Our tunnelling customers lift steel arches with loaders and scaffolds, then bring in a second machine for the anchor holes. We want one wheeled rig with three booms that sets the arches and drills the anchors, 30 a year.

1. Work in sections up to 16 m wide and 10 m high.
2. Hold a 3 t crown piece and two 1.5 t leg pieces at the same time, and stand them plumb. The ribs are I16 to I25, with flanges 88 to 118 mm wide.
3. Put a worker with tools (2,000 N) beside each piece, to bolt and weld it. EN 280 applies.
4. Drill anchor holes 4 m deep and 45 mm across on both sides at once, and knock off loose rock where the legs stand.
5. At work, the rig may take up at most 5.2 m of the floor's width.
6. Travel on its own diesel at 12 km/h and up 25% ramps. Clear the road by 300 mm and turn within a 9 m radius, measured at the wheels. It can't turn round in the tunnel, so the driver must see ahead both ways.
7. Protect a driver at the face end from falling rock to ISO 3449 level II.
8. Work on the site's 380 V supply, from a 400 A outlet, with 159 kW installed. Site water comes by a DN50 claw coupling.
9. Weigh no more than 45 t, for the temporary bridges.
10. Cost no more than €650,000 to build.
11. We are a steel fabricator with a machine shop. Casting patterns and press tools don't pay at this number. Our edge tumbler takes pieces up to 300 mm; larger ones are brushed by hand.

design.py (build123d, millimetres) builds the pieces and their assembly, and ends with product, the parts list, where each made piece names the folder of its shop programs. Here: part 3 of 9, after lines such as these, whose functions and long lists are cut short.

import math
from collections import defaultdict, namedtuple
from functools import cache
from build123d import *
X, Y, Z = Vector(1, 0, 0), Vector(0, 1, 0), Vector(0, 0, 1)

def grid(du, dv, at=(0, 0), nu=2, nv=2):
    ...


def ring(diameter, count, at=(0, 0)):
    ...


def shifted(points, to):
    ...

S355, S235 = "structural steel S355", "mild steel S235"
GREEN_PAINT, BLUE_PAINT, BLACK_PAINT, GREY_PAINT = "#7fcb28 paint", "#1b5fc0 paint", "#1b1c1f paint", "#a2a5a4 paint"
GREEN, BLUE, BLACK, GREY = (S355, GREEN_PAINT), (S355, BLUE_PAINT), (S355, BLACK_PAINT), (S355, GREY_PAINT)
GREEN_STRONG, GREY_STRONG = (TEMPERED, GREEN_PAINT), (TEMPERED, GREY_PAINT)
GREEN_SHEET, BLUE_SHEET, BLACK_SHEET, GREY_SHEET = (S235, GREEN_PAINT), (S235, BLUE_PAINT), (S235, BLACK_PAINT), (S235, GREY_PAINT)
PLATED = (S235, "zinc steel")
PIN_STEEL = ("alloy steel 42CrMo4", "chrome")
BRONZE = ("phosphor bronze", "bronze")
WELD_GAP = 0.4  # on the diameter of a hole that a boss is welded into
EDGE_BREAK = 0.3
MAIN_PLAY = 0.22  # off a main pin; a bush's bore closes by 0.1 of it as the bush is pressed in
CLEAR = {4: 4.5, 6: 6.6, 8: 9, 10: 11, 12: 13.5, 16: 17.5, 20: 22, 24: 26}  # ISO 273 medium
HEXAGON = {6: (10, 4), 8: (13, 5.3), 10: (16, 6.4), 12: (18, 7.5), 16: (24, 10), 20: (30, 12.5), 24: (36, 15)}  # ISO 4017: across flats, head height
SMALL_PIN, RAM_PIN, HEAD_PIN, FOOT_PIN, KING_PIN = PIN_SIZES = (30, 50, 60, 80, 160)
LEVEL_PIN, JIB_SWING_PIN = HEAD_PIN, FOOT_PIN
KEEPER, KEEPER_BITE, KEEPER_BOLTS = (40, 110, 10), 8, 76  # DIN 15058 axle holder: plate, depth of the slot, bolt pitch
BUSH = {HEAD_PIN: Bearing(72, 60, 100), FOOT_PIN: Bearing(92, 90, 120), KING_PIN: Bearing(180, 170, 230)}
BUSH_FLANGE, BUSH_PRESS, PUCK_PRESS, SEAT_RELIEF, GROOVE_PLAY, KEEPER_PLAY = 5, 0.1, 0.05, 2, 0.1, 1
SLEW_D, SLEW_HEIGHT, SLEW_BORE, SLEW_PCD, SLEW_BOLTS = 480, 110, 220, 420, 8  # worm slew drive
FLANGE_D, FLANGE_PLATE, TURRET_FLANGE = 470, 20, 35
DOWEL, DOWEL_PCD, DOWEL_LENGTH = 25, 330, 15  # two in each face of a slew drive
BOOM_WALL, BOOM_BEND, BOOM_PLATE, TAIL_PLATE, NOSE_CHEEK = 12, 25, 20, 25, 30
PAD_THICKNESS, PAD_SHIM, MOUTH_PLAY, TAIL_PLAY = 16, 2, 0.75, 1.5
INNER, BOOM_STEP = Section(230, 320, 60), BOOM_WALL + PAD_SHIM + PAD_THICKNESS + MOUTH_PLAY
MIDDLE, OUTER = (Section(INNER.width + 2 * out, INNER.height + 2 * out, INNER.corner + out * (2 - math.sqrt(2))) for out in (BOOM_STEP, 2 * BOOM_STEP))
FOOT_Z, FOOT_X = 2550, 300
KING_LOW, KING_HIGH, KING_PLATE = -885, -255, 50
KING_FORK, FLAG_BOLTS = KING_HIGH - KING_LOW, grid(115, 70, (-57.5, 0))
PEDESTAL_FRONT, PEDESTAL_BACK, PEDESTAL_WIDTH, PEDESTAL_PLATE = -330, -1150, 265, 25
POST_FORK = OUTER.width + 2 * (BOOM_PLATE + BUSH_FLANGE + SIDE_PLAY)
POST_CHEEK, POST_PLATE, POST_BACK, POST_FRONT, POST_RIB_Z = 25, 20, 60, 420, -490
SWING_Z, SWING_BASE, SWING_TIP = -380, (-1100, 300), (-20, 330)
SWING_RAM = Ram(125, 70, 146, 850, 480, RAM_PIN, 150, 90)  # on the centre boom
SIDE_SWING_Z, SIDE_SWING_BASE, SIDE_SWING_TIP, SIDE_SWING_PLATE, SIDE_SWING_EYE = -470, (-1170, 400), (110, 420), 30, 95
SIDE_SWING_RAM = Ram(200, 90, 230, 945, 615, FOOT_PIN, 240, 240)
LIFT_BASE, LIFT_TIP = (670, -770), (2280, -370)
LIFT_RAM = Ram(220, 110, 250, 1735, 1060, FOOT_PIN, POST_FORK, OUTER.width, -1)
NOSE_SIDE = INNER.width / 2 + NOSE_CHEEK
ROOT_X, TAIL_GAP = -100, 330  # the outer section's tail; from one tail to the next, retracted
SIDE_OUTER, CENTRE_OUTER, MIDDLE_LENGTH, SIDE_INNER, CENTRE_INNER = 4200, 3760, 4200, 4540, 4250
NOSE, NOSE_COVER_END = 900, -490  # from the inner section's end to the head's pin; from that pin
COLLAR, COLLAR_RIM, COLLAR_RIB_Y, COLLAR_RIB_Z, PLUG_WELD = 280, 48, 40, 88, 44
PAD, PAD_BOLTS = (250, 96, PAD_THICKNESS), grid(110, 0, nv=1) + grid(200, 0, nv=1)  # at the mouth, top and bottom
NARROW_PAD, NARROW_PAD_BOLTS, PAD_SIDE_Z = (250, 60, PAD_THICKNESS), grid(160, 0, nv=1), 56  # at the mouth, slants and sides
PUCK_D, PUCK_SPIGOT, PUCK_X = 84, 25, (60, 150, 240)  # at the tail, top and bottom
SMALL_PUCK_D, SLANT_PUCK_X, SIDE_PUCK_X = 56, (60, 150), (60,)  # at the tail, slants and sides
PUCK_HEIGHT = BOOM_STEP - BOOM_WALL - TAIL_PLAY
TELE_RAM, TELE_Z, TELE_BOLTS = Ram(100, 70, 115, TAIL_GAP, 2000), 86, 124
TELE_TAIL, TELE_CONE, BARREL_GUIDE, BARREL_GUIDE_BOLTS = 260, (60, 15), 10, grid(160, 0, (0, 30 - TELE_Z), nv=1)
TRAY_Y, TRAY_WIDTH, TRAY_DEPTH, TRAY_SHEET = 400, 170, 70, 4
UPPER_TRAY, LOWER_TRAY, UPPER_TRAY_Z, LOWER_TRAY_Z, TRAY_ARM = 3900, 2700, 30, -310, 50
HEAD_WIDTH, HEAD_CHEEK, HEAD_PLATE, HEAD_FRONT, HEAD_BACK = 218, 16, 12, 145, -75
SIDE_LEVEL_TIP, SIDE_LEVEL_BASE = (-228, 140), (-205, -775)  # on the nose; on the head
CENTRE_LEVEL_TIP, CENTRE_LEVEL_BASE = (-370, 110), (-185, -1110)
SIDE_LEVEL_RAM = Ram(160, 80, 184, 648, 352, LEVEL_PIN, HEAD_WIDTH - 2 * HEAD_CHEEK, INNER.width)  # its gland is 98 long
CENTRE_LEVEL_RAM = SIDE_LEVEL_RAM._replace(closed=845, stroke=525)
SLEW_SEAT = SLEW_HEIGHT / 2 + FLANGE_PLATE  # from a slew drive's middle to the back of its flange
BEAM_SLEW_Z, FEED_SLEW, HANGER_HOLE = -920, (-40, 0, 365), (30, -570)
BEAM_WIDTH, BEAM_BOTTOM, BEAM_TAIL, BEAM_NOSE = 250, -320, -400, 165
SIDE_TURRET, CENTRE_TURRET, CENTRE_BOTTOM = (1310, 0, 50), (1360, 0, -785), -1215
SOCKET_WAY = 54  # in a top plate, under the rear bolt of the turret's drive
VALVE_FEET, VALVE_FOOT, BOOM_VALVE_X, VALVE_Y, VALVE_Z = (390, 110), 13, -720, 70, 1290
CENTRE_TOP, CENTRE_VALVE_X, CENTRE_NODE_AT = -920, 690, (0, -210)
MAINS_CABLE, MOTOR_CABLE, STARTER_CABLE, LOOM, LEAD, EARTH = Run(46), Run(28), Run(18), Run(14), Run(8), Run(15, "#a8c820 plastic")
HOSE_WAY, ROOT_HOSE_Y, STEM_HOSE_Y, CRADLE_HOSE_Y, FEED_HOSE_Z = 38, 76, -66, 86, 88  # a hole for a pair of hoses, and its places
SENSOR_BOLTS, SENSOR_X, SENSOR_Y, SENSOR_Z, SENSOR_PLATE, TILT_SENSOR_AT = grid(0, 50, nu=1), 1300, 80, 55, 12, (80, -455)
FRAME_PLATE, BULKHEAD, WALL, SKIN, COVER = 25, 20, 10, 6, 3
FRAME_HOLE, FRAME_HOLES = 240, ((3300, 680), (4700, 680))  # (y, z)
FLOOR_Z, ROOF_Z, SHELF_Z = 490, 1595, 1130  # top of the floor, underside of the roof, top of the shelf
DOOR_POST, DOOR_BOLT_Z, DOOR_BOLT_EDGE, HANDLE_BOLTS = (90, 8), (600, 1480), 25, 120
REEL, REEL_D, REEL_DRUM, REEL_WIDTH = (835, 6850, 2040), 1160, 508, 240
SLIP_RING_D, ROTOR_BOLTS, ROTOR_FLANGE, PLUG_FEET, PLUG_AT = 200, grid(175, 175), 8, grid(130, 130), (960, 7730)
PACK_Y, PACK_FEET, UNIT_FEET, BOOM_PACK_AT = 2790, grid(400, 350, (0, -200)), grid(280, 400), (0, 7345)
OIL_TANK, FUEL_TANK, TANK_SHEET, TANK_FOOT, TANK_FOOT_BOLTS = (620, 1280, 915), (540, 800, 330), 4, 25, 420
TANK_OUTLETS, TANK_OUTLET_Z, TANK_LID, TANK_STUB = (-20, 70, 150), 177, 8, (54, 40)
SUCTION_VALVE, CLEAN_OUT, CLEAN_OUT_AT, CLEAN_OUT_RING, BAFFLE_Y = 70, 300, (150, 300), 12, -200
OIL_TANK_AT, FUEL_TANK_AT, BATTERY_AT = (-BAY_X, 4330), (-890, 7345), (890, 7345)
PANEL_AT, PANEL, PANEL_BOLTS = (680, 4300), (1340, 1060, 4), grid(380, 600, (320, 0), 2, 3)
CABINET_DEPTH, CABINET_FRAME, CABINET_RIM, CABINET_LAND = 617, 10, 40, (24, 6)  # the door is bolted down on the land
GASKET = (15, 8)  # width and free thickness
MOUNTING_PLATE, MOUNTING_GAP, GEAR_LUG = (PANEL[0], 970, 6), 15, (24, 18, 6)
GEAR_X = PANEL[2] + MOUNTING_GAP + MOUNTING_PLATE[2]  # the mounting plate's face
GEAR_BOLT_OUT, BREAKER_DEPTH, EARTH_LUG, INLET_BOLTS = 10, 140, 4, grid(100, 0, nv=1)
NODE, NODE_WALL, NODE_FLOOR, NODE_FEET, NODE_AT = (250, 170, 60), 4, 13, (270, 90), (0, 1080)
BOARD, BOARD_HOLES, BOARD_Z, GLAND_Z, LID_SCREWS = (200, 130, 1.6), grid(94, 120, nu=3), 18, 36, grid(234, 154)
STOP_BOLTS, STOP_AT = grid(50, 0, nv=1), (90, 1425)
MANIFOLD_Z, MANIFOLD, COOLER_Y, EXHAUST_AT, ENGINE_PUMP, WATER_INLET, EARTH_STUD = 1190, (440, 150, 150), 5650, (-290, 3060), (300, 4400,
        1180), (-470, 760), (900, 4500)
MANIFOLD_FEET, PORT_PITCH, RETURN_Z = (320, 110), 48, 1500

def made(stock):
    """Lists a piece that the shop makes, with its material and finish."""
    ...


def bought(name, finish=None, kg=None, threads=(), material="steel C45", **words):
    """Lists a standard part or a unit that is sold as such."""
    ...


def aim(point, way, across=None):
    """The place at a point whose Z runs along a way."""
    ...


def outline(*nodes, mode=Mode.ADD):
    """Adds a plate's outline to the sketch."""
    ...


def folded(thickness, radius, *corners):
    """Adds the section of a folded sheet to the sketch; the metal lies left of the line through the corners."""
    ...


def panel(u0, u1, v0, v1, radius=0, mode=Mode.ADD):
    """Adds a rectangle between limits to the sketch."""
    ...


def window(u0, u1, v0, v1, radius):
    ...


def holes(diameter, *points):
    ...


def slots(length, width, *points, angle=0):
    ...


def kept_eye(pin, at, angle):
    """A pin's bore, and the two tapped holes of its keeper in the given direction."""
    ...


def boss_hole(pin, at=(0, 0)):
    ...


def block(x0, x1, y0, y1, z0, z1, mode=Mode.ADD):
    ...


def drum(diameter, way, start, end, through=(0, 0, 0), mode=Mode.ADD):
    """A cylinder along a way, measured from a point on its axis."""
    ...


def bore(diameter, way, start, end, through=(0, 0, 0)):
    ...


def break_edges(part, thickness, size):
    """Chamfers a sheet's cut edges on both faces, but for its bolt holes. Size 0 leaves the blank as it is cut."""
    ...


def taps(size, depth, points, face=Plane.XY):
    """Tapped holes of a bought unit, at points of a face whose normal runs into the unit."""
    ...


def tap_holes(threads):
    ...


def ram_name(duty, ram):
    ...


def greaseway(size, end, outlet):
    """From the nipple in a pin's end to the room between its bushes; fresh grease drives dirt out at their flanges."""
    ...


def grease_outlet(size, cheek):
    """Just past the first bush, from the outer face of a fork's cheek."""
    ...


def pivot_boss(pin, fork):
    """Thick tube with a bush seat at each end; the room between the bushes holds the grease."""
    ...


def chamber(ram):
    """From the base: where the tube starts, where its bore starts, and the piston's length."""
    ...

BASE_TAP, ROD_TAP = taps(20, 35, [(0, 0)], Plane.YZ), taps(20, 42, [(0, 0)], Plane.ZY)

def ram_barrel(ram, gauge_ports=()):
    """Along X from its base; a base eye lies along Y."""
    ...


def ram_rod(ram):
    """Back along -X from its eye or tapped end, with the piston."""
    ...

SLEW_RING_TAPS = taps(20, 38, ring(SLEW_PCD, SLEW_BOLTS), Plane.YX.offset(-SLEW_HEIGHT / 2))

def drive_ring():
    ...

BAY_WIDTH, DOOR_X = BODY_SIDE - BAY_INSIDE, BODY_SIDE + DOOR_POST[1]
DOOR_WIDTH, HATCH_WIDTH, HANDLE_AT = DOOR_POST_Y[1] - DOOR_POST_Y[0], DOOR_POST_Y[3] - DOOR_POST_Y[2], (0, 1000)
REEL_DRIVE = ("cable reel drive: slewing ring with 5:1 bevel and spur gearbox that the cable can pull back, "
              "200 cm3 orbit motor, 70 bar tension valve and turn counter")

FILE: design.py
@bought(REEL_DRIVE, BLACK_PAINT, 38, SLEW_RING_TAPS)
def make_reel_drive_ring():
    return drive_ring()


@made(GREEN)
def make_reel_hub():
    with BuildPart() as part:
        with BuildSketch():
            Circle(FLANGE_D / 2)
            holes(CLEAR[20], *ring(SLEW_PCD, SLEW_BOLTS))
            holes(SLIP_RING_D + 4, (0, 0))
            holes(DOWEL, *ring(DOWEL_PCD, 2))
            holes(8, *ROTOR_BOLTS)
        extrude(amount=FLANGE_PLATE / 2, both=True)
    return part.part


@made(GREEN)
def make_reel_cheek():
    """A rim, a middle ring and twelve spokes."""
    with BuildPart() as part:
        with BuildSketch():
            Circle(REEL_D / 2)
            holes(FLANGE_D + WELD_GAP, (0, 0))
            for inner, outer in ((285, 400), (425, 545)):
                with PolarLocations(0, 12):
                    outline((inner, 14 - inner / 4), (outer, 14 - outer / 4), (outer, outer / 4 - 14), (inner, inner / 4 - 14), mode=Mode.SUBTRACT)
        extrude(amount=8 / 2, both=True)
    return part.part


@made(GREEN)
def make_reel_drum():
    with BuildPart() as part:
        drum(REEL_DRUM, Z, 0, REEL_WIDTH)
        bore(REEL_DRUM - 2 * WALL, Z, 0, REEL_WIDTH)
        bore(56, X, 0, REEL_DRUM, (0, 0, REEL_WIDTH / 2))
    return part.part


@bought("trailing cable 3 x 120 + 3 x 25 mm2, 80 m, wound", "black rubber", 450, material="rubber CR")
def make_trailing_cable():
    with BuildPart() as part:
        drum(REEL_D - 90, Z, 0, REEL_WIDTH)
        fillet(part.edges().filter_by(GeomType.CIRCLE), 24)
        bore(REEL_DRUM, Z, 0, REEL_WIDTH)
    return part.part


PLUG_TAPS = taps(8, 14, PLUG_FEET)


@bought("mains plug 380 V 400 A, 3P + E, IP67, in its parking socket", "black plastic", 9, PLUG_TAPS, "PA6-GF30")
def make_mains_plug():
    with BuildPart() as part:
        block(-85, 85, -85, 85, 0, 30)
        drum(150, Z, 30, 250)
        drum(80, Z, 250, 310)
        tap_holes(PLUG_TAPS)
    return part.part


SLIP_RING_FEET, SLIP_RING_NAME = grid(110, 110), "slip ring 4 x 400 A, 500 V"
SLIP_RING_TAPS = taps(12, 18, SLIP_RING_FEET)


@bought(SLIP_RING_NAME, GREY_PAINT, 6, SLIP_RING_TAPS, "aluminium A356")
def make_slip_ring_stator():
    with BuildPart() as part:
        drum(190, Z, 0, 70)
        drum(79.8, Z, 70, 290)
        drum(120, Z, 290, 305)
        tap_holes(SLIP_RING_TAPS)
    return part.part

@bought(SLIP_RING_NAME, GREY_PAINT, 12, material="aluminium A356")
def make_slip_ring_rotor():
    with BuildPart() as part:
        seat = SLEW_HEIGHT + FLANGE_PLATE
        drum(SLIP_RING_D, Z, 70.2, 289.8)
        drum(SLIP_RING_D + 80, Z, seat, seat + ROTOR_FLANGE)
        bore(80, Z, 70, 290)
        for point in ROTOR_BOLTS:
            bore(CLEAR[8], Z, seat, seat + ROTOR_FLANGE, point)
    return part.part


# ---------------------------------------------------------------- power units, tanks and switchgear

PACK_TAPS, UNIT_TAPS = taps(16, 24, PACK_FEET), taps(12, 20, UNIT_FEET)


def motor_set(motor, length, start, driven, driven_length, threads):
    """A finned motor on its feet along Y, with terminal box and bell housing, and the machine that it drives."""
    axis, end = (0, 0, motor / 2 + 35), start + length
    x, y = zip(*(t["from"][:2] for t in threads))
    with BuildPart() as part:
        with BuildSketch(Plane.ZX.offset(start + length / 5)):
            with Locations((axis[2], 0)):
                Circle(motor / 2 - 20)
                with PolarLocations(motor / 2 - 15, 20, 9):
                    Rectangle(30, 10)
        extrude(amount=0.8 * length)
        drum(motor - 8, Y, start, start + length / 5, axis)
        drum(motor + 10, Y, end, end + 25, axis)
        drum(0.6 * motor, Y, end + 25, end + driven_length / 3, axis)
        block(-driven / 2, driven / 2, end + driven_length / 3, end + driven_length, axis[2] - driven / 2, axis[2] + driven / 2)
        block(-motor / 5, motor / 5, end - motor / 2, end - 30, axis[2], motor + 95)
        block(min(x) - 30, max(x) + 30, min(y) - 30, max(y) + 30, 0, 30)
        block(-motor / 4, motor / 4, start + length / 4, end - 20, 30, axis[2])
        tap_holes(threads)
    return part.part


@bought("motor-pump set 380 V 55 kW with 100 cm3 piston pump, SAE C", "#4b6f8f paint", 560, PACK_TAPS, "cast iron")
def make_drilling_power_pack():
    return motor_set(480, 880, -660, 260, 460, PACK_TAPS)


@bought("motor-pump set 380 V 30 kW with 45 cm3 piston pump, SAE B", "#4b6f8f paint", 300, UNIT_TAPS, "cast iron")
def make_boom_power_pack():
    return motor_set(390, 640, -460, 200, 290, UNIT_TAPS)


@bought("water booster pump 380 V 11 kW, 16 m3/h, 20 bar", "#4b6f8f paint", 160, UNIT_TAPS, "cast iron")
def make_water_pump():
    return motor_set(310, 520, -520, 190, 560, UNIT_TAPS)


@bought("screw compressor 380 V 7.5 kW, 0.98 m3/min, 0.8 MPa", "#4b6f8f paint", 150, UNIT_TAPS, "cast iron")
def make_air_compressor():
    return motor_set(270, 450, -430, 270, 460, UNIT_TAPS)


@bought("starter batteries 2 x 12 V 110 Ah in a tray, with isolator, 500 A starter fuse and 60 A charging fuse", "black plastic", 68, UNIT_TAPS, "PP")
def make_battery_box():
    with BuildPart() as part:
        block(-190, 190, -270, 270, 0, 40)
        for x in (-90, 90):
            block(x - 86, x + 86, -255, 255, 40, 250)
        tap_holes(UNIT_TAPS)
    return part.part


MANIFOLD_TAPS = taps(12, 20, grid(*MANIFOLD_FEET))


@bought("manifold block with 315 bar relief, check and brake valves, and valves for flushing water and air", "zinc steel", 70, MANIFOLD_TAPS)
def make_manifold():
    with BuildPart() as part:
        Box(*MANIFOLD, align=(Align.CENTER, Align.CENTER, Align.MIN))
        chamfer(part.edges().filter_by(Axis.Z), 5)
        tap_holes(MANIFOLD_TAPS)
    return part.part


@bought("shell-and-tube oil cooler 160 x 560, water-cooled", GREY_PAINT, 30, MANIFOLD_TAPS)
def make_oil_cooler():
    with BuildPart() as part:
        drum(160, X, -280, 280, (0, 0, 100))
        for x, _ in grid(MANIFOLD_FEET[0], 0, nv=1):
            block(x - 20, x + 20, -75, 75, 0, 60)
        tap_holes(MANIFOLD_TAPS)
    return part.part


def tank_shell(tank, outlets):
    width, length, height = tank
    with BuildPart() as part:
        with BuildSketch(Plane.YZ):
            folded(TANK_SHEET, 8, (-length / 2, height), (-length / 2, 0), (length / 2, 0), (length / 2, height))
        extrude(amount=width / 2 - TANK_SHEET, both=True)
        for x in outlets:
            bore(TANK_STUB[0] - 2 * TANK_SHEET, -Y, 0, length, (x, 0, TANK_OUTLET_Z))
        bore(22, Z, 0, TANK_SHEET)
    return part.part


def tank_side(tank, *openings):
    with BuildPart() as part:
        with BuildSketch(Plane.YZ):
            panel(-tank[1] / 2, tank[1] / 2, 0, tank[2])
            for diameter, at in openings:
                holes(diameter, at)
        extrude(amount=TANK_SHEET / 2, both=True)
    return part.part


FILLER_BOLTS, FILLER_FLANGE, FILTER_HEAD = grid(130, 130), 12, 136
SIDE_OUTLET, CLEAN_OUT_BOLTS = (FRAME_HOLES[1][0] - OIL_TANK_AT[1], TANK_OUTLET_Z), ring(CLEAN_OUT + 40, 8)


def tank_lid(tank):
    with BuildPart() as part:
        with BuildSketch():
            Rectangle(*tank[:2])
            holes(122, (0, 0))
            holes(8, *FILLER_BOLTS)
        extrude(amount=TANK_LID)
    return part.part


@made(BLACK_SHEET)
def make_tank_foot():
    with BuildPart() as part:
        with BuildSketch():
            RectangleRounded(TANK_FOOT_BOLTS + 100, 80, 10)
            holes(12, *grid(TANK_FOOT_BOLTS, 0, nv=1))
        extrude(amount=-TANK_FOOT)
    return part.part


@made(BLACK_SHEET)
def make_oil_tank_shell():
    return tank_shell(OIL_TANK, TANK_OUTLETS)


@made(BLACK_SHEET)
def make_oil_tank_side():
    return tank_side(OIL_TANK, (TANK_STUB[0] - 2 * TANK_SHEET, SIDE_OUTLET))


@made(BLACK_SHEET)
def make_oil_tank_outer_side():
    return tank_side(OIL_TANK, (CLEAN_OUT, CLEAN_OUT_AT))


@made(BLACK_SHEET)
def make_oil_tank_baffle():
    """Between return and suction; it ties the flat sides together."""
    with BuildPart() as part:
        with BuildSketch(Plane.XZ):
            x = OIL_TANK[0] / 2 - TANK_SHEET
            outline((60 - x, TANK_SHEET), (x - 60, TANK_SHEET), (x, 60), (x, 560), (-x, 560), (-x, 60))
        extrude(amount=TANK_SHEET / 2, both=True)
    return part.part


@bought("weld-on tank clean-out flange DN300, with its cover, NBR seal and eight M8 bolts", BLACK_PAINT, material=S235)
def make_cleanout_cover():
    with BuildPart() as part:
        drum(CLEAN_OUT + 80, Z, 0, CLEAN_OUT_RING)
        bore(CLEAN_OUT, Z, 0, CLEAN_OUT_RING)
        drum(CLEAN_OUT + 74, Z, CLEAN_OUT_RING, CLEAN_OUT_RING + SKIN)
        with BuildSketch(Plane.XY.offset(CLEAN_OUT_RING + SKIN)):
            with Locations(*CLEAN_OUT_BOLTS):
                RegularPolygon(HEXAGON[8][0] / 2, 6, major_radius=False)
        extrude(amount=HEXAGON[8][1])
    return part.part


@bought("weld-on socket G3/4 with magnetic drain plug", "blackened steel", material=S235)
def make_drain_plug():
    with BuildPart() as part:
        drum(42, Z, -14, 0)
        with BuildSketch(Plane.XY.offset(-14)):
            RegularPolygon(16, 6, major_radius=False)
        extrude(amount=-9)
    return part.part


@bought("ball valve DN40 with a long weld end and a lockable lever", "blackened steel", 1.6, material=S235)
def make_suction_valve():
    with BuildPart() as part:
        drum(TANK_STUB[0], Z, -TANK_STUB[1], SUCTION_VALVE)
        drum(72, Z, 10, SUCTION_VALVE - 10)
        block(0, 52, -9, 9, 25, SUCTION_VALVE - 5)
        bore(40, Z, -TANK_STUB[1], SUCTION_VALVE)
    return part.part


@made(BLACK_SHEET)
def make_oil_tank_lid():
    return tank_lid(OIL_TANK)


@made(BLACK_SHEET)
def make_fuel_tank_shell():
    return tank_shell(FUEL_TANK, ())


@made(BLACK_SHEET)
def make_fuel_tank_side():
    return tank_side(FUEL_TANK)


@made(BLACK_SHEET)
def make_fuel_tank_lid():
    return tank_lid(FUEL_TANK)


def tank_top(depth, head, height):
    with BuildPart() as part:
        block(-82, 82, -82, 82, 0, FILLER_FLANGE)
        drum(120, Z, -depth, 0)
        drum(head, Z, 0, height)
        with Locations(*FILLER_BOLTS):
            Hole(CLEAR[8] / 2)
    return part.part


@bought("tank-top filter with filler, dipstick, breather and flange seal", "aluminium", 5, material="aluminium A380")
def make_tank_filter():
    return tank_top(300, 120, 70)


@bought("tank-top return filter 500 l/min, DN50, with filler, dipstick, breather and flange seal", "aluminium", 8, material="aluminium A380")
def make_return_filter():
    return tank_top(560, FILTER_HEAD, 110)


def lug_bolts(height):
    return grid(0, height + 2 * GEAR_BOLT_OUT, nu=1)


def gear_feet(height):
    """Adds a foot above and below a unit, for bolts from the front."""
    for s, (x, y) in zip((-1, 1), lug_bolts(height)):
        block(x - GEAR_LUG[0] / 2, x + GEAR_LUG[0] / 2, *sorted((s * height / 2, s * (height / 2 + GEAR_LUG[1]))), 0, GEAR_LUG[2])
        bore(CLEAR[6], Z, 0, GEAR_LUG[2], (x, y))


def gear_bolts(make):
    return lug_bolts(round(make().bounding_box().size.Y) - 2 * GEAR_LUG[1])


def switchgear(width, height, depth):
    """A panel-mounted unit, with a row of terminals above and below."""
    with BuildPart() as part:
        block(-width / 2, width / 2, -height / 2, height / 2, 0, 0.6 * depth)
        block(-width / 2, width / 2, -0.35 * height, 0.35 * height, 0.6 * depth, depth)
        gear_feet(height)
    return part.part


@bought("moulded-case breaker 400 A, set to 300 A, with earth-leakage and phase relay", "grey plastic", 7, material="PC V0")
def make_main_breaker():
    return switchgear(185, 340, BREAKER_DEPTH)


@bought("soft starter 380 V 110 A with bypass, line contactor and overload relay", "grey plastic", 6, material="PC V0")
def make_motor_starter():
    return switchgear(150, 300, 200)


@bought("power supply and charger 380 V to 24 V 60 A, fused", "aluminium", 5, material="aluminium 5052-H32")
def make_power_supply():
    return switchgear(240, 180, 140)


@bought("residual-current breaker 380 V 63 A, 30 mA, with contactor and three 20 A ways", "grey plastic", 1.5, material="PC V0")
def make_welder_breaker():
    return switchgear(160, 110, 80)


@bought("earth bar, 12 ways", "brass", material="brass C360")
def make_earth_bar():
    return switchgear(30, 200, 25)


@bought("two-channel safety relay 24 V", "yellow plastic", 0.4, material="PC V0")
def make_safety_relay():
    return switchgear(45, 110, 115)


@bought("distribution unit 24 V 60 A: two contactors in series, seven 16 A fused ways, CAN hub", "grey plastic", 1.2, material="PC V0")
def make_coil_contactor():
    return switchgear(200, 110, 100)


@bought("mobile controller 24 V, CAN, with tilt sensor and radio receiver", "black plastic", 2, material="aluminium A380")
def make_mobile_controller():
    return switchgear(240, 200, 55)


@bought("earth cable lug 70 mm2, M12", "zinc steel", material="copper")
def make_earth_lug():
    with BuildPart() as part:
        block(-14, 30, -13, 13, 0, EARTH_LUG)
        drum(16, X, 25, 60, (0, 0, 9))
        bore(CLEAR[12], Z, 0, EARTH_LUG)
    return part.part


SWITCHGEAR = [(make_main_breaker, (500, 780)), *((make_motor_starter, p) for p in grid(190, 0, (-170, 780), 5, 1)),
              (make_power_supply, (250, 490)), (make_safety_relay, (595, 200)), (make_mobile_controller, (505, 470)),
              (make_welder_breaker, (20, 535)), (make_earth_bar, (200, 200)), (make_coil_contactor, (-240, 535))]
PANEL_NODES = grid(200, 0, (-240, 250), 4, 1)
TRANSIT_AT, TRANSIT_FLANGE = (FRAME_HOLES[1][0] - PANEL_AT[1], FRAME_HOLES[1][1] - FLOOR_Z), 14
TRANSIT_WAYS = {MAINS_CABLE: [(0, 0)], LEAD: ring(76, 9), LOOM: ring(124, 16), MOTOR_CABLE: ring(186, 14)[5:10]}
TRANSIT_TAPS, ISOLATOR_TAPS = taps(6, 12, ring(FRAME_HOLE + 26, 6)), taps(6, 12, STOP_BOLTS)
CABINET_FACE, CABINET_MIDDLE = (PANEL[0] + 2 * PANEL[2], PANEL[1]), (0, PANEL[1] / 2)
CABINET_BOLTS = [p for nu, nv, du, dv in ((5, 2, 1 / 4, 1), (2, 2, 1, 1 / 3))
                 for p in grid(du * (CABINET_FACE[0] - CABINET_LAND[0]), dv * (CABINET_FACE[1] - CABINET_LAND[0]), CABINET_MIDDLE, nu, nv)]
CABINET_HANDLES = grid(700, 0, (0, HANDLE_AT[1] - FLOOR_Z), nv=1)


@made(GREY_SHEET)
def make_switch_panel():
    """Back, floor and roof of the IP55 cabinet; the transit's sealed flange covers the only holes in its back."""
    with BuildPart() as part:
        with BuildSketch(Plane.XZ):
            folded(PANEL[2], 6, (CABINET_DEPTH, PANEL[1]), (0, PANEL[1]), (0, 0), (CABINET_DEPTH, 0))
        extrude(amount=PANEL[0] / 2, both=True)
        with BuildSketch(Plane.YZ):
            with Locations(*ring(FRAME_HOLE + 26, 6, TRANSIT_AT)):
                Circle(CLEAR[6] / 2)
            with Locations(TRANSIT_AT):
                Circle(FRAME_HOLE / 2)
        extrude(amount=PANEL[2], mode=Mode.SUBTRACT)
        for point in (*PANEL_BOLTS, Vector(EARTH_STUD) - Vector(PANEL_AT)):
            bore(CLEAR[12], Z, 0, PANEL[2], point)
    return part.part


@made(GREY_SHEET)
def make_cabinet_side():
    with BuildPart() as part:
        with BuildSketch(Plane.XZ):
            panel(0, CABINET_DEPTH, 0, PANEL[1])
        extrude(amount=PANEL[2] / 2, both=True)
    return part.part


@made(GREY_SHEET)
def make_mounting_plate():
    """Welded between the cabinet's sides, clear of its back, and tapped for every unit, so that each is changed through the door."""
    with BuildPart() as part:
        with BuildSketch(Plane.YZ):
            with Locations(CABINET_MIDDLE):
                Rectangle(*MOUNTING_PLATE[:2])
            clear = FRAME_HOLE / 2 + 35
            window(TRANSIT_AT[0] - clear, TRANSIT_AT[0] + clear, 0, TRANSIT_AT[1] + clear, 30)
            holes(6, *(p for make, at in SWITCHGEAR for p in shifted(gear_bolts(make), at)))
            holes(6, *(p for at in PANEL_NODES for p in grid(*NODE_FEET[::-1], at)))
        extrude(amount=-MOUNTING_PLATE[2])
    return part.part


def cabinet_rim(outer, inner, thickness, bolts=()):
    """A band round the doorway, between two distances from the cabinet's edge."""
    with BuildPart() as part:
        with BuildSketch(Plane.YZ):
            with Locations(CABINET_MIDDLE):
                Rectangle(*(size - 2 * outer for size in CABINET_FACE))
                RectangleRounded(*(size - 2 * inner for size in CABINET_FACE), 3, mode=Mode.SUBTRACT)
            if bolts:
                holes(6, *bolts)
        extrude(amount=thickness)
    return part.part


@made(GREY_SHEET)
def make_cabinet_frame():
    """The tips of the door's bolts end in its blind holes."""
    with BuildPart() as part:
        add(cabinet_rim(0, CABINET_RIM, CABINET_FRAME))
        for point in CABINET_BOLTS:
            bore(CLEAR[6], -X, 0, 4, (CABINET_FRAME, *point))
    return part.part


@made(GREY_SHEET)
def make_cabinet_land():
    """Stops the door with the gasket squeezed by a quarter; its tapped holes lie outside the seal, and the frame shuts them behind."""
    return cabinet_rim(0, *CABINET_LAND, CABINET_BOLTS)


@made(("foam", "black rubber"))
def make_cabinet_gasket():
    """Closed-cell EPDM sponge; it presses on the door with 0.6 N a millimetre."""
    return cabinet_rim(CABINET_RIM - GASKET[0], CABINET_RIM, GASKET[1])


@made(BLUE_SHEET)
def make_cabinet_door(edge=EDGE_BREAK):
    """Flush with the bay doors; the isolator's handle holds it on until the breaker is off."""
    with BuildPart() as part:
        with BuildSketch(Plane.YZ):
            half = (DOOR_WIDTH - DOOR_POST[0]) / 2 + 15
            panel(-half, half, -BULKHEAD, ROOF_Z + SKIN - FLOOR_Z, 12)
            holes(CLEAR[6], *CABINET_BOLTS)
            holes(CLEAR[6], *(p for at in CABINET_HANDLES for p in grid(HANDLE_BOLTS, 0, at, nv=1)), *shifted(STOP_BOLTS, SWITCHGEAR[0][1]))
            holes(22, SWITCHGEAR[0][1])
        extrude(amount=COVER)
        break_edges(part, COVER, edge)
    return part.part


@bought("door-interlocked rotary handle with shaft, IP65, for three padlocks", "red plastic", 0.9, ISOLATOR_TAPS, "PC V0")
def make_isolator_handle():
    with BuildPart() as part:
        block(-40, 40, -40, 40, 0, 20)
        block(-12, 12, -35, 90, 20, 45)
        drum(12, Z, PANEL_AT[0] + GEAR_X + BREAKER_DEPTH - DOOR_X - COVER, 0)
        tap_holes(ISOLATOR_TAPS)
    return part.part


@bought("round cable transit 240 with sealed flange and a rubber insert for each cable, IP67", "black plastic", 3, TRANSIT_TAPS, "PA6-GF30")
def make_cable_transit():
    with BuildPart() as part:
        drum(FRAME_HOLE + 50, Z, 0, TRANSIT_FLANGE)
        drum(FRAME_HOLE - 2, Z, -TRANSIT_FLANGE, 0)
        with BuildSketch():
            for run, points in TRANSIT_WAYS.items():
                with Locations(*points):
                    Circle(run.d / 2 + 0.5)
        extrude(amount=TRANSIT_FLANGE, both=True, mode=Mode.SUBTRACT)
        tap_holes(TRANSIT_TAPS)
    return part.part


BOARD_TAPS, LID_TAPS = (taps(4, 10, [p[::-1] for p in points], Plane.YX.offset(-z)) for points, z in ((BOARD_HOLES, BOARD_Z), (LID_SCREWS, NODE[2])))


NODE_NAME = "die-cast enclosure 250 x 170 x 60, IP67, with four lugs and two multi-hole cable glands"


@bought(NODE_NAME, GREY_PAINT, threads=BOARD_TAPS + LID_TAPS, material="aluminium A380")
def make_node_box():
    with BuildPart() as part:
        with BuildSketch():
            RectangleRounded(*NODE[:2], 8)
        extrude(amount=NODE[2])
        with BuildSketch(Plane.XY.offset(NODE_FLOOR)):
            Rectangle(NODE[0] - 2 * NODE_WALL, NODE[1] - 2 * NODE_WALL)
            holes(14, *LID_SCREWS)
        extrude(amount=NODE[2], mode=Mode.SUBTRACT)
        for point in BOARD_HOLES:
            drum(9, Z, NODE_FLOOR, BOARD_Z, point)
        for way in OUT_X:
            drum(44, way, NODE[0] / 2, NODE[0] / 2 + 12, (0, 0, GLAND_Z))
            bore(36, way, NODE[0] / 2 - NODE_WALL, NODE[0], (0, 0, GLAND_Z))
        for x, y in grid(*NODE_FEET):
            block(*sorted(math.copysign(NODE[0] / 2 + out, x) for out in (0, GEAR_LUG[1])), y - GEAR_LUG[0] / 2, y + GEAR_LUG[0] / 2, 0, GEAR_LUG[2])
            bore(CLEAR[6], Z, 0, GEAR_LUG[2], (x, y))
        tap_holes(BOARD_TAPS + LID_TAPS)
    return part.part


@bought("enclosure lid 250 x 170 with foamed-in gasket", GREY_PAINT, material="aluminium A380")
def make_node_lid():
    with BuildPart() as part:
        with BuildSketch():
            RectangleRounded(*NODE[:2], 8)
            holes(CLEAR[4], *LID_SCREWS)
        extrude(amount=1, both=True)
    return part.part


@made(("FR4", "green plastic"))
def make_valve_driver_board():
    """CAN node: sixteen PWM outputs for valve coils, sensor inputs."""
    with BuildPart() as part:
        with BuildSketch():
            Rectangle(*BOARD[:2])
            holes(4.3, *BOARD_HOLES)
        extrude(amount=BOARD[2])
    return part.part


@bought("ISO4762 M4x8")
def make_screw_m4x8():
    with BuildPart() as part:
        drum(7, Z, 0, 4)
        drum(4, Z, -8, 0)
        with BuildSketch(Plane.XY.offset(4)):
            RegularPolygon(1.5, 6, major_radius=False)
        extrude(amount=-2.2, mode=Mode.SUBTRACT)
    return part.part


STOP_TAPS = taps(6, 16, STOP_BOLTS)


@bought("emergency stop station, two channels, 24 V", "red plastic", 0.3, STOP_TAPS, "PC")
def make_stop_button():
    with BuildPart() as part:
        block(-36, 36, -36, 36, 0, 55)
        drum(22, Z, 55, 70)
        drum(40, Z, 70, 84)
        tap_holes(STOP_TAPS)
    return part.part


# ---------------------------------------------------------------- pedestals and swing posts


@made(BLACK)
def make_pedestal_web():
    with BuildPart() as part:
        with BuildSketch(Plane.XZ):
            panel(PEDESTAL_BACK, PEDESTAL_FRONT - PEDESTAL_PLATE, KING_LOW, KING_HIGH)
            slots(320, 160, (-740, -740))
        extrude(amount=PEDESTAL_PLATE / 2, both=True)
    return part.part


@made(BLACK)
def make_pedestal_face():
    with BuildPart() as part:
        with BuildSketch(Plane.YZ):
            panel(-PEDESTAL_WIDTH / 2, PEDESTAL_WIDTH / 2, KING_LOW, KING_HIGH)
        extrude(amount=PEDESTAL_PLATE / 2, both=True)
    return part.part


@made(BLACK)
def make_pedestal_cap():
    with BuildPart() as part:
        with BuildSketch():
            outline((0, 0, 155), (PEDESTAL_FRONT, 150), (PEDESTAL_BACK, 150), (PEDESTAL_BACK, -150), (PEDESTAL_FRONT, -150))
            holes(KING_PIN, (0, 0))
            holes(12, *FLAG_BOLTS[:2], *grid(*VALVE_FEET, (BOOM_VALVE_X, 0)))
        extrude(amount=KING_PLATE / 2, both=True)
    return part.part


@made(BLACK)
def make_swing_lug():
    with BuildPart() as part:
        with BuildSketch():
            outline((PEDESTAL_BACK, PEDESTAL_WIDTH / 2), (-850, PEDESTAL_WIDTH / 2), (*SWING_BASE, 60))
            holes(RAM_PIN, SWING_BASE)
        extrude(amount=POST_PLATE / 2, both=True)
    return part.part


@made(BLACK)
def make_side_swing_lug():
    """Runs the pedestal's whole length, so that its two end plates take the cylinder's offset."""
    with BuildPart() as part:
        with BuildSketch():
            outline((PEDESTAL_BACK - PEDESTAL_PLATE, PEDESTAL_WIDTH / 2), (PEDESTAL_FRONT, PEDESTAL_WIDTH / 2), (PEDESTAL_FRONT, PEDESTAL_WIDTH / 2 + 30),
                    (*SIDE_SWING_BASE, SIDE_SWING_EYE))
            kept_eye(FOOT_PIN, SIDE_SWING_BASE, 0)
        extrude(amount=SIDE_SWING_PLATE / 2, both=True)
    return part.part


@made(GREEN)
def make_king_boss():
    return pivot_boss(KING_PIN, KING_FORK)


@made(PIN_STEEL)
def make_king_pin():
    with BuildPart() as part:
        drum(KING_PIN - MAIN_PLAY, Z, -KING_FORK - 2 * KING_PLATE, 0)
        chamfer(part.edges().filter_by(GeomType.CIRCLE), 2)
        for point in FLAG_BOLTS[2:]:
            bore(12, Z, -20, 0, point)
        greaseway(KING_PIN, 0, grease_outlet(KING_PIN, 0))
    return part.part


@made(PLATED)
def make_king_pin_flag():
    """The king pin hangs from it, and can't turn."""
    with BuildPart() as part:
        with BuildSketch():
            outline((0, 0, KING_PIN / 2 + 10), (-138, 56), (-138, -56))
            holes(CLEAR[12], *FLAG_BOLTS)
            holes(26, (0, 0))
        extrude(amount=KEEPER[2] / 2, both=True)
    return part.part


@made(GREEN)
def make_post_arm():
    """A diaphragm of the post, with the lever of the swing cylinder."""
    with BuildPart() as part:
        with BuildSketch():
            outline((POST_BACK, -POST_FORK / 2), (POST_FRONT, -POST_FORK / 2), (POST_FRONT, POST_FORK / 2), (POST_BACK, POST_FORK / 2),
                    (*SWING_TIP, 55), (0, 0, 155))
            boss_hole(KING_PIN)
            holes(RAM_PIN, SWING_TIP)
        extrude(amount=POST_PLATE / 2, both=True)
    return part.part


@made(GREEN)
def make_side_post_arm():
    """A diaphragm of a side boom's post and its lever in one; the outboard cheek is welded into the slot."""
    with BuildPart() as part:
        with BuildSketch():
            half, slot = POST_FORK / 2, POST_FORK / 2 + POST_CHEEK + 2
            outline((POST_BACK, -half), (POST_FRONT, -half), (POST_FRONT, half), (POST_BACK - 2, (half + slot) / 2, (half - slot) / 2),
                    (POST_FRONT, slot), (POST_FRONT, slot + 30), (*SIDE_SWING_TIP, SIDE_SWING_EYE), (0, 0, 155))
            boss_hole(KING_PIN)
            kept_eye(FOOT_PIN, SIDE_SWING_TIP, 0)
        extrude(amount=SIDE_SWING_PLATE / 2, both=True)
    return part.part


@made(GREEN)
def make_post_floor():
    with BuildPart() as part:
        with BuildSketch():
            outline((POST_BACK, -POST_FORK / 2), (POST_FRONT, -POST_FORK / 2), (POST_FRONT, POST_FORK / 2), (POST_BACK, POST_FORK / 2), (0, 0, 155))
            boss_hole(KING_PIN)
        extrude(amount=POST_PLATE / 2, both=True)
    return part.part


@made(GREEN)
def make_post_web():
    with BuildPart() as part:
        with BuildSketch(Plane.YZ):
            panel(-POST_FORK / 2, POST_FORK / 2, KING_LOW + 25, SWING_Z + 65)
        extrude(amount=POST_PLATE / 2, both=True)
    return part.part


@made(GREEN)
def make_post_rib():
    with BuildPart() as part:
        with BuildSketch():
            outline((0, -POST_FORK / 2), (45, -POST_FORK / 2), (20, -130), (20, 130), (45, POST_FORK / 2), (0, POST_FORK / 2))
        extrude(amount=POST_PLATE / 2, both=True)
    return part.part


@made(GREEN_STRONG)
def make_post_cheek():
    with BuildPart() as part:
        with BuildSketch(Plane.XZ):
            outline((POST_BACK, KING_LOW + 15), (*LIFT_BASE, 100), (480, -470), (FOOT_X, 0, 150), (POST_BACK, -300))
            kept_eye(FOOT_PIN, (FOOT_X, 0), -90)
            kept_eye(FOOT_PIN, LIFT_BASE, 180)
        extrude(amount=POST_CHEEK / 2, both=True)
    return part.part


@bought(ram_name("position-sensing boom swing", SWING_RAM), BLACK_PAINT)
def make_swing_barrel():
    return ram_barrel(SWING_RAM)


@bought(ram_name("position-sensing boom swing", SWING_RAM), "chrome")
def make_swing_rod():
    return ram_rod(SWING_RAM)


@bought(ram_name("position-sensing side boom swing", SIDE_SWING_RAM), BLACK_PAINT)
def make_side_swing_barrel():
    return ram_barrel(SIDE_SWING_RAM)


@bought(ram_name("position-sensing side boom swing", SIDE_SWING_RAM), "chrome")
def make_side_swing_rod():
    return ram_rod(SIDE_SWING_RAM)


LIFT_NAME = ram_name("boom lift", LIFT_RAM) + ", and a self-levelling valve for raising and lowering, its flow dividers adjustable"
LIFT_GAUGE_TAPS = taps(12, 15, grid(56, 0, (chamber(LIFT_RAM)[1] + 115, -LIFT_RAM.tube / 2 - 22), nv=1), Plane.XZ.offset(-30))


@bought(LIFT_NAME, BLACK_PAINT, threads=LIFT_GAUGE_TAPS)
def make_lift_barrel():
    return ram_barrel(LIFT_RAM, LIFT_GAUGE_TAPS)


@bought(LIFT_NAME, "chrome")
def make_lift_rod():
    return ram_rod(LIFT_RAM)


# ---------------------------------------------------------------- booms


def half_octagon(section, grow=0):
    """The corners of a section's upper half, moved outward by grow."""
    y, z, corner = section.width / 2 + grow, section.height / 2 + grow, section.corner + grow * (2 - math.sqrt(2))
    return [(y, 0), (y, z - corner), (y - corner, z), (corner - y, z), (-y, z - corner), (-y, 0)]


def octagon(section, grow=0, mode=Mode.ADD):
    """A section's whole outline with its bend radii, moved outward by grow."""
    radius = BOOM_BEND + BOOM_WALL
    centres = half_octagon(section, -radius)[1:-1]
    outline(*((s * y, s * z, radius + grow) for s in (1, -1) for y, z in centres), mode=mode)


def wall_places(section, walls, x, depth=0):
    """Places on the "top", "slants" or "sides" of a section's upper half, at a depth under its skin, with Z outward."""
    y, z, half = section.width / 2, section.height / 2, section.corner / 2
    spots = {"top": [((0, z), Z)], "slants": [((s * (y - half), z - half), Y * s + Z) for s in (-1, 1)],
             "sides": [((s * y, PAD_SIDE_Z), Y * s) for s in (-1, 1)]}
    return [aim((x, *point), way) * Pos(0, 0, -depth) for point, way in spots[walls]]


MOUTH_BOLTS = {"top": PAD_BOLTS, "slants": NARROW_PAD_BOLTS, "sides": NARROW_PAD_BOLTS}
TAIL_PADS = {"top": PUCK_X, "slants": SLANT_PUCK_X, "sides": SIDE_PUCK_X}


def wall_holes(diameter, section, walls, *stations, depth=BOOM_WALL / 2):
    with Locations(*(place for x in stations for place in wall_places(section, walls, x, depth))):
        Cylinder(diameter / 2, 2 * BOOM_WALL, mode=Mode.SUBTRACT)


def pad_bolt_holes(section, x):
    """Through the wall and its collar band."""
    with Locations(*(place for walls, bolts in MOUTH_BOLTS.items() for dx, _ in bolts for place in wall_places(section, walls, x + dx))):
        Cylinder(CLEAR[12] / 2, 3 * BOOM_WALL, mode=Mode.SUBTRACT)


def boom_shell(section, length):
    """One of two like halves, folded on the brake and welded along the neutral axis."""
    with BuildPart() as part:
        with BuildSketch(Plane.YZ):
            folded(BOOM_WALL, BOOM_BEND, *half_octagon(section))
        extrude(amount=length)
        if section == OUTER:
            bore(BUSH[FOOT_PIN].boss + WELD_GAP, Y, -section.width, section.width, (-ROOT_X, 0, 0))
        else:
            for walls, stations in TAIL_PADS.items():
                wall_holes(PUCK_SPIGOT, section, walls, *stations)
        if section != INNER:
            pad_bolt_holes(section, length - BOOM_PLATE - COLLAR / 2)
    return part.part


@made(GREEN_STRONG)
def make_side_outer_shell():
    return boom_shell(OUTER, SIDE_OUTER)


@made(GREEN_STRONG)
def make_centre_outer_shell():
    return boom_shell(OUTER, CENTRE_OUTER)


@made(GREY_STRONG)
def make_middle_shell():
    return boom_shell(MIDDLE, MIDDLE_LENGTH)


@made(GREY_STRONG)
def make_side_inner_shell():
    return boom_shell(INNER, SIDE_INNER)


@made(GREY_STRONG)
def make_centre_inner_shell():
    return boom_shell(INNER, CENTRE_INNER)


def collar_band(section):
    with BuildPart() as part:
        with BuildSketch(Plane.YZ):
            folded(BOOM_WALL, BOOM_BEND, *half_octagon(section, BOOM_WALL))
        extrude(amount=COLLAR / 2, both=True)
        pad_bolt_holes(section, 0)
        wall_holes(PLUG_WELD, section, "top", 0, depth=-BOOM_WALL / 2)
    return part.part


@made(GREEN)
def make_outer_collar_band():
    return collar_band(OUTER)


@made(GREEN)
def make_middle_collar_band():
    return collar_band(MIDDLE)


@made(GREEN)
def make_outer_collar_flange():
    with BuildPart() as part:
        with BuildSketch(Plane.YZ):
            octagon(OUTER, COLLAR_RIM)
            octagon(OUTER, WELD_GAP / 2, Mode.SUBTRACT)
        extrude(amount=BOOM_PLATE / 2, both=True)
    return part.part


@made(GREEN)
def make_middle_collar_flange():
    with BuildPart() as part:
        with BuildSketch(Plane.YZ):
            octagon(MIDDLE, COLLAR_RIM)
            octagon(MIDDLE, WELD_GAP / 2, Mode.SUBTRACT)
        extrude(amount=BOOM_PLATE / 2, both=True)
    return part.part


@made(GREEN)
def make_collar_rib():
    with BuildPart() as part:
        with BuildSketch():
            Rectangle(COLLAR, COLLAR_RIM - BOOM_WALL)
        extrude(amount=12 / 2, both=True)
    return part.part


@made(GREEN)
def make_root_cheek():
    with BuildPart() as part:
        with BuildSketch(Plane.XZ):
            outline((ROOT_X, -190), (520, -190), (800, 0, 60), (520, 190), (ROOT_X, 190))
            boss_hole(FOOT_PIN)
        extrude(amount=BOOM_PLATE / 2, both=True)
    return part.part


@made(GREEN)
def make_foot_boss():
    return pivot_boss(FOOT_PIN, POST_FORK)


@made(GREEN)
def make_root_plate():
    """Set back for a corner weld, which is dressed to pass the pedestal's cap."""
    with BuildPart() as part:
        with BuildSketch(Plane.YZ):
            octagon(OUTER, -8)
            holes(HOSE_WAY, *grid(2 * ROOT_HOSE_Y, 0, (0, -TELE_Z), nv=1))
            holes(CLEAR[20], (0, -TELE_Z))
        extrude(amount=TAIL_PLATE / 2, both=True)
    return part.part

@made(GREEN)
def make_middle_tail_plate():
    with BuildPart() as part:
        with BuildSketch(Plane.YZ):
            octagon(MIDDLE)
            holes(TELE_RAM.rod + 6, (0, -TELE_Z))
            holes(CLEAR[20], (0, TELE_Z), *grid(TELE_BOLTS, 0, (0, -TELE_Z), nv=1))
        extrude(amount=TAIL_PLATE / 2, both=True)
    return part.part


@made(GREY)
def make_inner_tail_plate():
    with BuildPart() as part:
        with BuildSketch(Plane.YZ):
            octagon(INNER)
            holes(TELE_RAM.rod + 6, (0, TELE_Z))
            holes(TELE_RAM.tube + 7, (0, -TELE_Z))
            holes(8, *BARREL_GUIDE_BOLTS)
            holes(CLEAR[20], *grid(TELE_BOLTS, 0, (0, TELE_Z), nv=1))
        extrude(amount=TAIL_PLATE / 2, both=True)
    return part.part


@made(BRONZE)
def make_barrel_guide():
    # On the inner section's tail; it carries the free end of the first stage's barrel
    with BuildPart() as part:
        with BuildSketch(Plane.YZ):
            left, right = BARREL_GUIDE_BOLTS
            outline((0, -TELE_Z, TELE_RAM.tube / 2 + 15), (*right, 18), (0, 70 - TELE_Z, 25), (*left, 18))
            holes(TELE_RAM.tube + 2, (0, -TELE_Z))
            holes(CLEAR[8], *BARREL_GUIDE_BOLTS)
        extrude(amount=BARREL_GUIDE / 2, both=True)
    return part.part


@made(GREEN)
def make_saddle_cheek():
    with BuildPart() as part:
        with BuildSketch(Plane.XZ):
            keel = 4 - OUTER.height / 2
            outline((*LIFT_TIP, 95), (2540, -440), (2900, keel), (2900, 0), (2080, 0), (2080, keel))
            kept_eye(FOOT_PIN, LIFT_TIP, 90)
        extrude(amount=BOOM_PLATE / 2, both=True)
    return part.part


@made(GREEN)
def make_saddle_belly():
    with BuildPart() as part:
        with BuildSketch(Plane.XZ):
            folded(8, 20, (2400, -448), (2535, -434), (2880, -OUTER.height / 2 - 10))
        extrude(amount=OUTER.width / 2, both=True)
    return part.part


def nose_cheek(*top):
    """From the head's pin, its top runs round the levelling cylinder's pin and back onto the inner section."""
    with BuildPart() as part:
        with BuildSketch(Plane.XZ):
            outline((-NOSE - 350, -110), (-NOSE - 250, -INNER.height / 2), (-550, -175), (0, 0, 100), *top, (-NOSE - 250, INNER.height / 2),
                    (-NOSE - 350, 110))
            kept_eye(FOOT_PIN, (0, 0), 180)
            holes(LEVEL_PIN, top[0][:2])
        extrude(amount=NOSE_CHEEK / 2, both=True)
    return part.part


@made(GREEN_STRONG)
def make_side_nose_cheek():
    return nose_cheek((*SIDE_LEVEL_TIP, 56), (-362, 230, -100), (NOSE_COVER_END, INNER.height / 2))


@made(GREEN_STRONG)
def make_centre_nose_cheek():
    return nose_cheek((*CENTRE_LEVEL_TIP, 65), (NOSE_COVER_END, INNER.height / 2))


@made(GREEN)
def make_inner_end_plate():
    """The second stage's cylinder goes in through it."""
    with BuildPart() as part:
        with BuildSketch(Plane.YZ):
            octagon(INNER, -2)
            slots(TELE_BOLTS + 52, TELE_RAM.tube + 7, (0, TELE_Z))
        extrude(amount=BOOM_WALL / 2, both=True)
    return part.part


@made(GREEN)
def make_nose_cover():
    with BuildPart() as part:
        with BuildSketch():
            panel(BOOM_WALL - NOSE, NOSE_COVER_END, -INNER.width / 2, INNER.width / 2)
        extrude(amount=BOOM_WALL / 2, both=True)
    return part.part


def slide_pad(size, bolts):
    """Sawn from flat bar along Z, its back toward +Y."""
    length, width, thickness = size
    with BuildPart() as part:
        Box(width, thickness, length)
        for along, _ in bolts:
            bore(12, Y, -thickness, thickness, (0, 0, along))
    return part.part


@made(BRONZE)
def make_wear_pad():
    return slide_pad(PAD, PAD_BOLTS)


@made(BRONZE)
def make_narrow_wear_pad():
    return slide_pad(NARROW_PAD, NARROW_PAD_BOLTS)


def pad_shim(size, bolts, thickness):
    with BuildPart() as part:
        with BuildSketch():
            Rectangle(*size[:2])
            holes(CLEAR[12], *bolts)
        extrude(amount=thickness / 2, both=True)
    return part.part


@made(PLATED)
def make_wear_pad_shim():
    """Chosen to suit the tubes as welded."""
    return pad_shim(PAD, PAD_BOLTS, PAD_SHIM)


@made(PLATED)
def make_narrow_pad_shim():
    """Chosen to suit the tubes as welded."""
    return pad_shim(NARROW_PAD, NARROW_PAD_BOLTS, PAD_SHIM)


def puck(diameter, thickness, wall):
    """Its spigot is pressed into the wall, and the tube that it slides in shuts it in."""
    with BuildPart() as part:
        drum(diameter, Z, 0, thickness)
        drum(PUCK_SPIGOT + PUCK_PRESS, Z, 1 - wall, 0)
        chamfer(part.edges().filter_by(GeomType.CIRCLE).sort_by(Axis.Z)[0], 1)
    return part.part


@made(BRONZE)
def make_tail_pad():
    """Faced to suit the two tubes as welded and gauged: its head stands up to 2 mm higher or lower than drawn."""
    return puck(PUCK_D, PUCK_HEIGHT, BOOM_WALL)


@made(BRONZE)
def make_small_tail_pad():
    """Faced to suit the two tubes as welded and gauged: its head stands up to 2 mm higher or lower than drawn."""
    return puck(SMALL_PUCK_D, PUCK_HEIGHT, BOOM_WALL)


TELE_TAPS = taps(20, 32, grid(TELE_BOLTS, 0, nv=1), Plane.YZ)
TELE_GLAND, TELE_PISTON, TELE_FLATS = 80, 60, (160, 48)
TELE_NAME = ram_name("telescope", TELE_RAM) + ", hollow rod 70 x 15 and two feed-through tubes to ports on the barrel, which has a coned guide tail"


@bought(TELE_NAME, BLACK_PAINT, threads=TELE_TAPS)
def make_telescope_barrel():
    """Held by the flange at its gland. Its hollow tail stays in the inner section's guide over the whole stroke."""
    cap = TELE_GLAND + TELE_PISTON + TELE_RAM.stroke + 30
    with BuildPart() as part:
        with BuildSketch(Plane.YZ):
            SlotOverall(TELE_BOLTS + 46, TELE_RAM.tube + 1)
        extrude(amount=40)
        drum(TELE_RAM.tube, X, 40, cap + TELE_TAIL - TELE_CONE[0])
        with Locations(aim(X * (cap + TELE_TAIL - TELE_CONE[0] / 2), X)):
            Cone(TELE_RAM.tube / 2, TELE_RAM.tube / 2 - TELE_CONE[1], TELE_CONE[0])
        bore(TELE_RAM.bore, X, cap, cap + TELE_TAIL - TELE_CONE[0])
        bore(TELE_RAM.rod, X, cap, cap + TELE_TAIL)
        bore(TELE_RAM.bore, X, TELE_GLAND, TELE_GLAND + TELE_PISTON + TELE_RAM.stroke)
        bore(TELE_RAM.rod, X, 0, TELE_GLAND)
        tap_holes(TELE_TAPS)
    return part.part


@bought(TELE_NAME, "chrome", 54, BASE_TAP)
def make_telescope_rod():
    """Its solid end has flats, to pass under the boom's foot boss."""
    with BuildPart() as part:
        piston = TAIL_GAP + TELE_GLAND + TELE_RAM.stroke
        drum(TELE_RAM.rod - 0.4, X, 0, piston)
        drum(TELE_RAM.bore - 0.6, X, piston, piston + TELE_PISTON)
        for s in (-1, 1):
            block(0, TELE_FLATS[0], -TELE_RAM.rod, TELE_RAM.rod, *sorted((s * TELE_FLATS[1] / 2, s * TELE_RAM.rod)), Mode.SUBTRACT)
        tap_holes(BASE_TAP)
    return part.part


def chain_tray(length, edge):
    """A slotted channel for the centre boom's energy chain."""
    with BuildPart() as part:
        with BuildSketch(Plane.YZ):
            folded(TRAY_SHEET, 6, (-TRAY_WIDTH / 2, TRAY_DEPTH), (-TRAY_WIDTH / 2, 0), (TRAY_WIDTH / 2, 0), (TRAY_WIDTH / 2, TRAY_DEPTH))
        extrude(amount=-length)
        with BuildSketch():
            with Locations(*grid(220, 0, (-length / 2, 0), length // 220, 1)):
                SlotOverall(100, 50, rotation=90)
        extrude(amount=TRAY_SHEET, mode=Mode.SUBTRACT)
        break_edges(part, TRAY_SHEET, edge)
    return part.part


@made(GREEN_SHEET)
def make_upper_chain_tray(edge=EDGE_BREAK):
    return chain_tray(UPPER_TRAY, edge)


@made(GREEN_SHEET)
def make_lower_chain_tray(edge=EDGE_BREAK):
    return chain_tray(LOWER_TRAY, edge)


@made(GREEN)
def make_upper_tray_arm():
    with BuildPart() as part:
        with BuildSketch(Plane.YZ):
            outline((NOSE_SIDE, UPPER_TRAY_Z - 2 * TRAY_ARM), (TRAY_Y + TRAY_WIDTH / 2, UPPER_TRAY_Z - 30), (TRAY_Y + TRAY_WIDTH / 2, UPPER_TRAY_Z),
                    (NOSE_SIDE, UPPER_TRAY_Z))
        extrude(amount=12 / 2, both=True)
    return part.part


@made(GREEN)
def make_lower_tray_arm():
    with BuildPart() as part:
        with BuildSketch(Plane.YZ):
            wall, end = OUTER.width / 2, TRAY_Y + TRAY_WIDTH / 2
            outline((wall, 80), (wall, -100), (wall + 60, LOWER_TRAY_Z - TRAY_ARM), (end, LOWER_TRAY_Z - TRAY_ARM), (end, LOWER_TRAY_Z),
                    (wall + 120, LOWER_TRAY_Z), (wall + 40, 80))
        extrude(amount=12 / 2, both=True)
    return part.part


# ---------------------------------------------------------------- heads

HEAD_INSIDE, BEAM_INSIDE = HEAD_WIDTH / 2 - HEAD_CHEEK, BEAM_WIDTH / 2 - HEAD_PLATE
HANGER_LOW, HANGER_HIGH = BEAM_SLEW_Z + SLEW_SEAT, FEED_SLEW[2] - SLEW_SEAT


@made(GREEN)
def make_nose_boss():
    return pivot_boss(FOOT_PIN, INNER.width)


@bought(ram_name("side levelling", SIDE_LEVEL_RAM), BLACK_PAINT)
def make_side_level_barrel():
    return ram_barrel(SIDE_LEVEL_RAM)


@bought(ram_name("side levelling", SIDE_LEVEL_RAM), "chrome")
def make_side_level_rod():
    return ram_rod(SIDE_LEVEL_RAM)


@bought(ram_name("centre levelling", CENTRE_LEVEL_RAM), BLACK_PAINT)
def make_centre_level_barrel():
    return ram_barrel(CENTRE_LEVEL_RAM)


@bought(ram_name("centre levelling", CENTRE_LEVEL_RAM), "chrome")
def make_centre_level_rod():
    return ram_rod(CENTRE_LEVEL_RAM)


@made(GREEN_STRONG)
def make_hanger_cheek():
    with BuildPart() as part:
        with BuildSketch(Plane.XZ):
            outline((-220, HANGER_LOW), (HEAD_FRONT, HANGER_LOW), (HEAD_FRONT, HANGER_HIGH), (HEAD_BACK - 12, HANGER_HIGH), (HEAD_BACK - 12, -380),
                    (*SIDE_LEVEL_BASE, 68))
            boss_hole(FOOT_PIN)
            holes(LEVEL_PIN, SIDE_LEVEL_BASE)
            holes(110, HANGER_HOLE)
            holes(CLEAR[6], *shifted(SENSOR_BOLTS, TILT_SENSOR_AT))
        extrude(amount=HEAD_CHEEK / 2, both=True)
    return part.part


@made(GREEN)
def make_hanger_wall():
    with BuildPart() as part:
        with BuildSketch(Plane.YZ):
            panel(-HEAD_INSIDE, HEAD_INSIDE, HANGER_LOW, HANGER_HIGH)
            slots(320, 110, (0, -520), angle=90)
        extrude(amount=HEAD_PLATE / 2, both=True)
    return part.part


@made(GREEN)
def make_head_beam_side():
    with BuildPart() as part:
        with BuildSketch(Plane.XZ):
            x, _, z = SIDE_TURRET
            outline((BEAM_TAIL, BEAM_BOTTOM), (x + BEAM_NOSE, BEAM_BOTTOM), (x + BEAM_NOSE, z - SLEW_SEAT), (x - 180, z - SLEW_SEAT),
                    (x - 230, -SLEW_SEAT), (-150, -SLEW_SEAT), (-150, -150), (BEAM_TAIL, -285))
            holes(14, *grid(60, 60, (950, -160)))
            slots(120, 44, (1070, -235))
        extrude(amount=HEAD_PLATE / 2, both=True)
    return part.part


@made(GREEN)
def make_head_beam_bottom():
    """With hose ways under the slew drives, and holes for the spanner."""
    with BuildPart() as part:
        with BuildSketch():
            panel(BEAM_TAIL, SIDE_TURRET[0] + BEAM_NOSE, -BEAM_INSIDE, BEAM_INSIDE)
            holes(165, (0, 0), (SIDE_TURRET[0], 0))
            holes(64, *grid(SLEW_PCD, 0, nv=1), (SIDE_TURRET[0] - SLEW_PCD / 2, 0))
            holes(110, (480, 0))
        extrude(amount=HEAD_PLATE / 2, both=True)
    return part.part


@made(GREEN)
def make_head_beam_top():
    """Runs on under the turret's flange, with a hole for the spanner."""
    with BuildPart() as part:
        with BuildSketch():
            panel(FLANGE_D / 2, SIDE_TURRET[0] - BEAM_NOSE, -BEAM_INSIDE, BEAM_INSIDE)
            holes(SOCKET_WAY, (SIDE_TURRET[0] - SLEW_PCD / 2, 0))
        extrude(amount=HEAD_PLATE / 2, both=True)
    return part.part


@made(GREEN)
def make_head_beam_nose():
    with BuildPart() as part:
        with BuildSketch(Plane.YZ):
            panel(-BEAM_INSIDE, BEAM_INSIDE, BEAM_BOTTOM + HEAD_PLATE, SIDE_TURRET[2] - SLEW_SEAT)
        extrude(amount=HEAD_PLATE / 2, both=True)
    return part.part


@made(GREEN)
def make_nose_gusset():
    with BuildPart() as part:
        with BuildSketch(Plane.XZ):
            outline((0, 0), (0, -150), (12, -150), (58, -12), (58, 0))
        extrude(amount=HEAD_PLATE / 2, both=True)
    return part.part


@made(GREEN_SHEET)
def make_head_beam_tail():
    with BuildPart() as part:
        with BuildSketch(Plane.XZ):
            folded(6, 9, (-148, -SLEW_SEAT), (-148, -152), (BEAM_TAIL + 2, -287))
        extrude(amount=BEAM_INSIDE, both=True)
        slope = part.faces().sort_by(SortBy.AREA)[-1].normal_at()
        bore(76, slope, -15, 15, (-SLEW_PCD / 2, 0, -188))
    return part.part


@made(GREEN_STRONG)
def make_centre_head_cheek():
    with BuildPart() as part:
        with BuildSketch(Plane.XZ):
            x, _, z = CENTRE_TURRET
            outline((-200, CENTRE_BOTTOM), (x + BEAM_NOSE, CENTRE_BOTTOM), (x + BEAM_NOSE, z - SLEW_SEAT), (x - 180, z - SLEW_SEAT),
                    (x - 240, CENTRE_TOP), (HEAD_FRONT + 120, CENTRE_TOP + 120, -120), (HEAD_FRONT, -100), (0, 0, 110), (-110, -640),
                    (*CENTRE_LEVEL_BASE, 70))
            boss_hole(FOOT_PIN)
            holes(LEVEL_PIN, CENTRE_LEVEL_BASE)
            holes(CLEAR[6], *shifted(SENSOR_BOLTS, TILT_SENSOR_AT))
        extrude(amount=HEAD_CHEEK / 2, both=True)
    return part.part
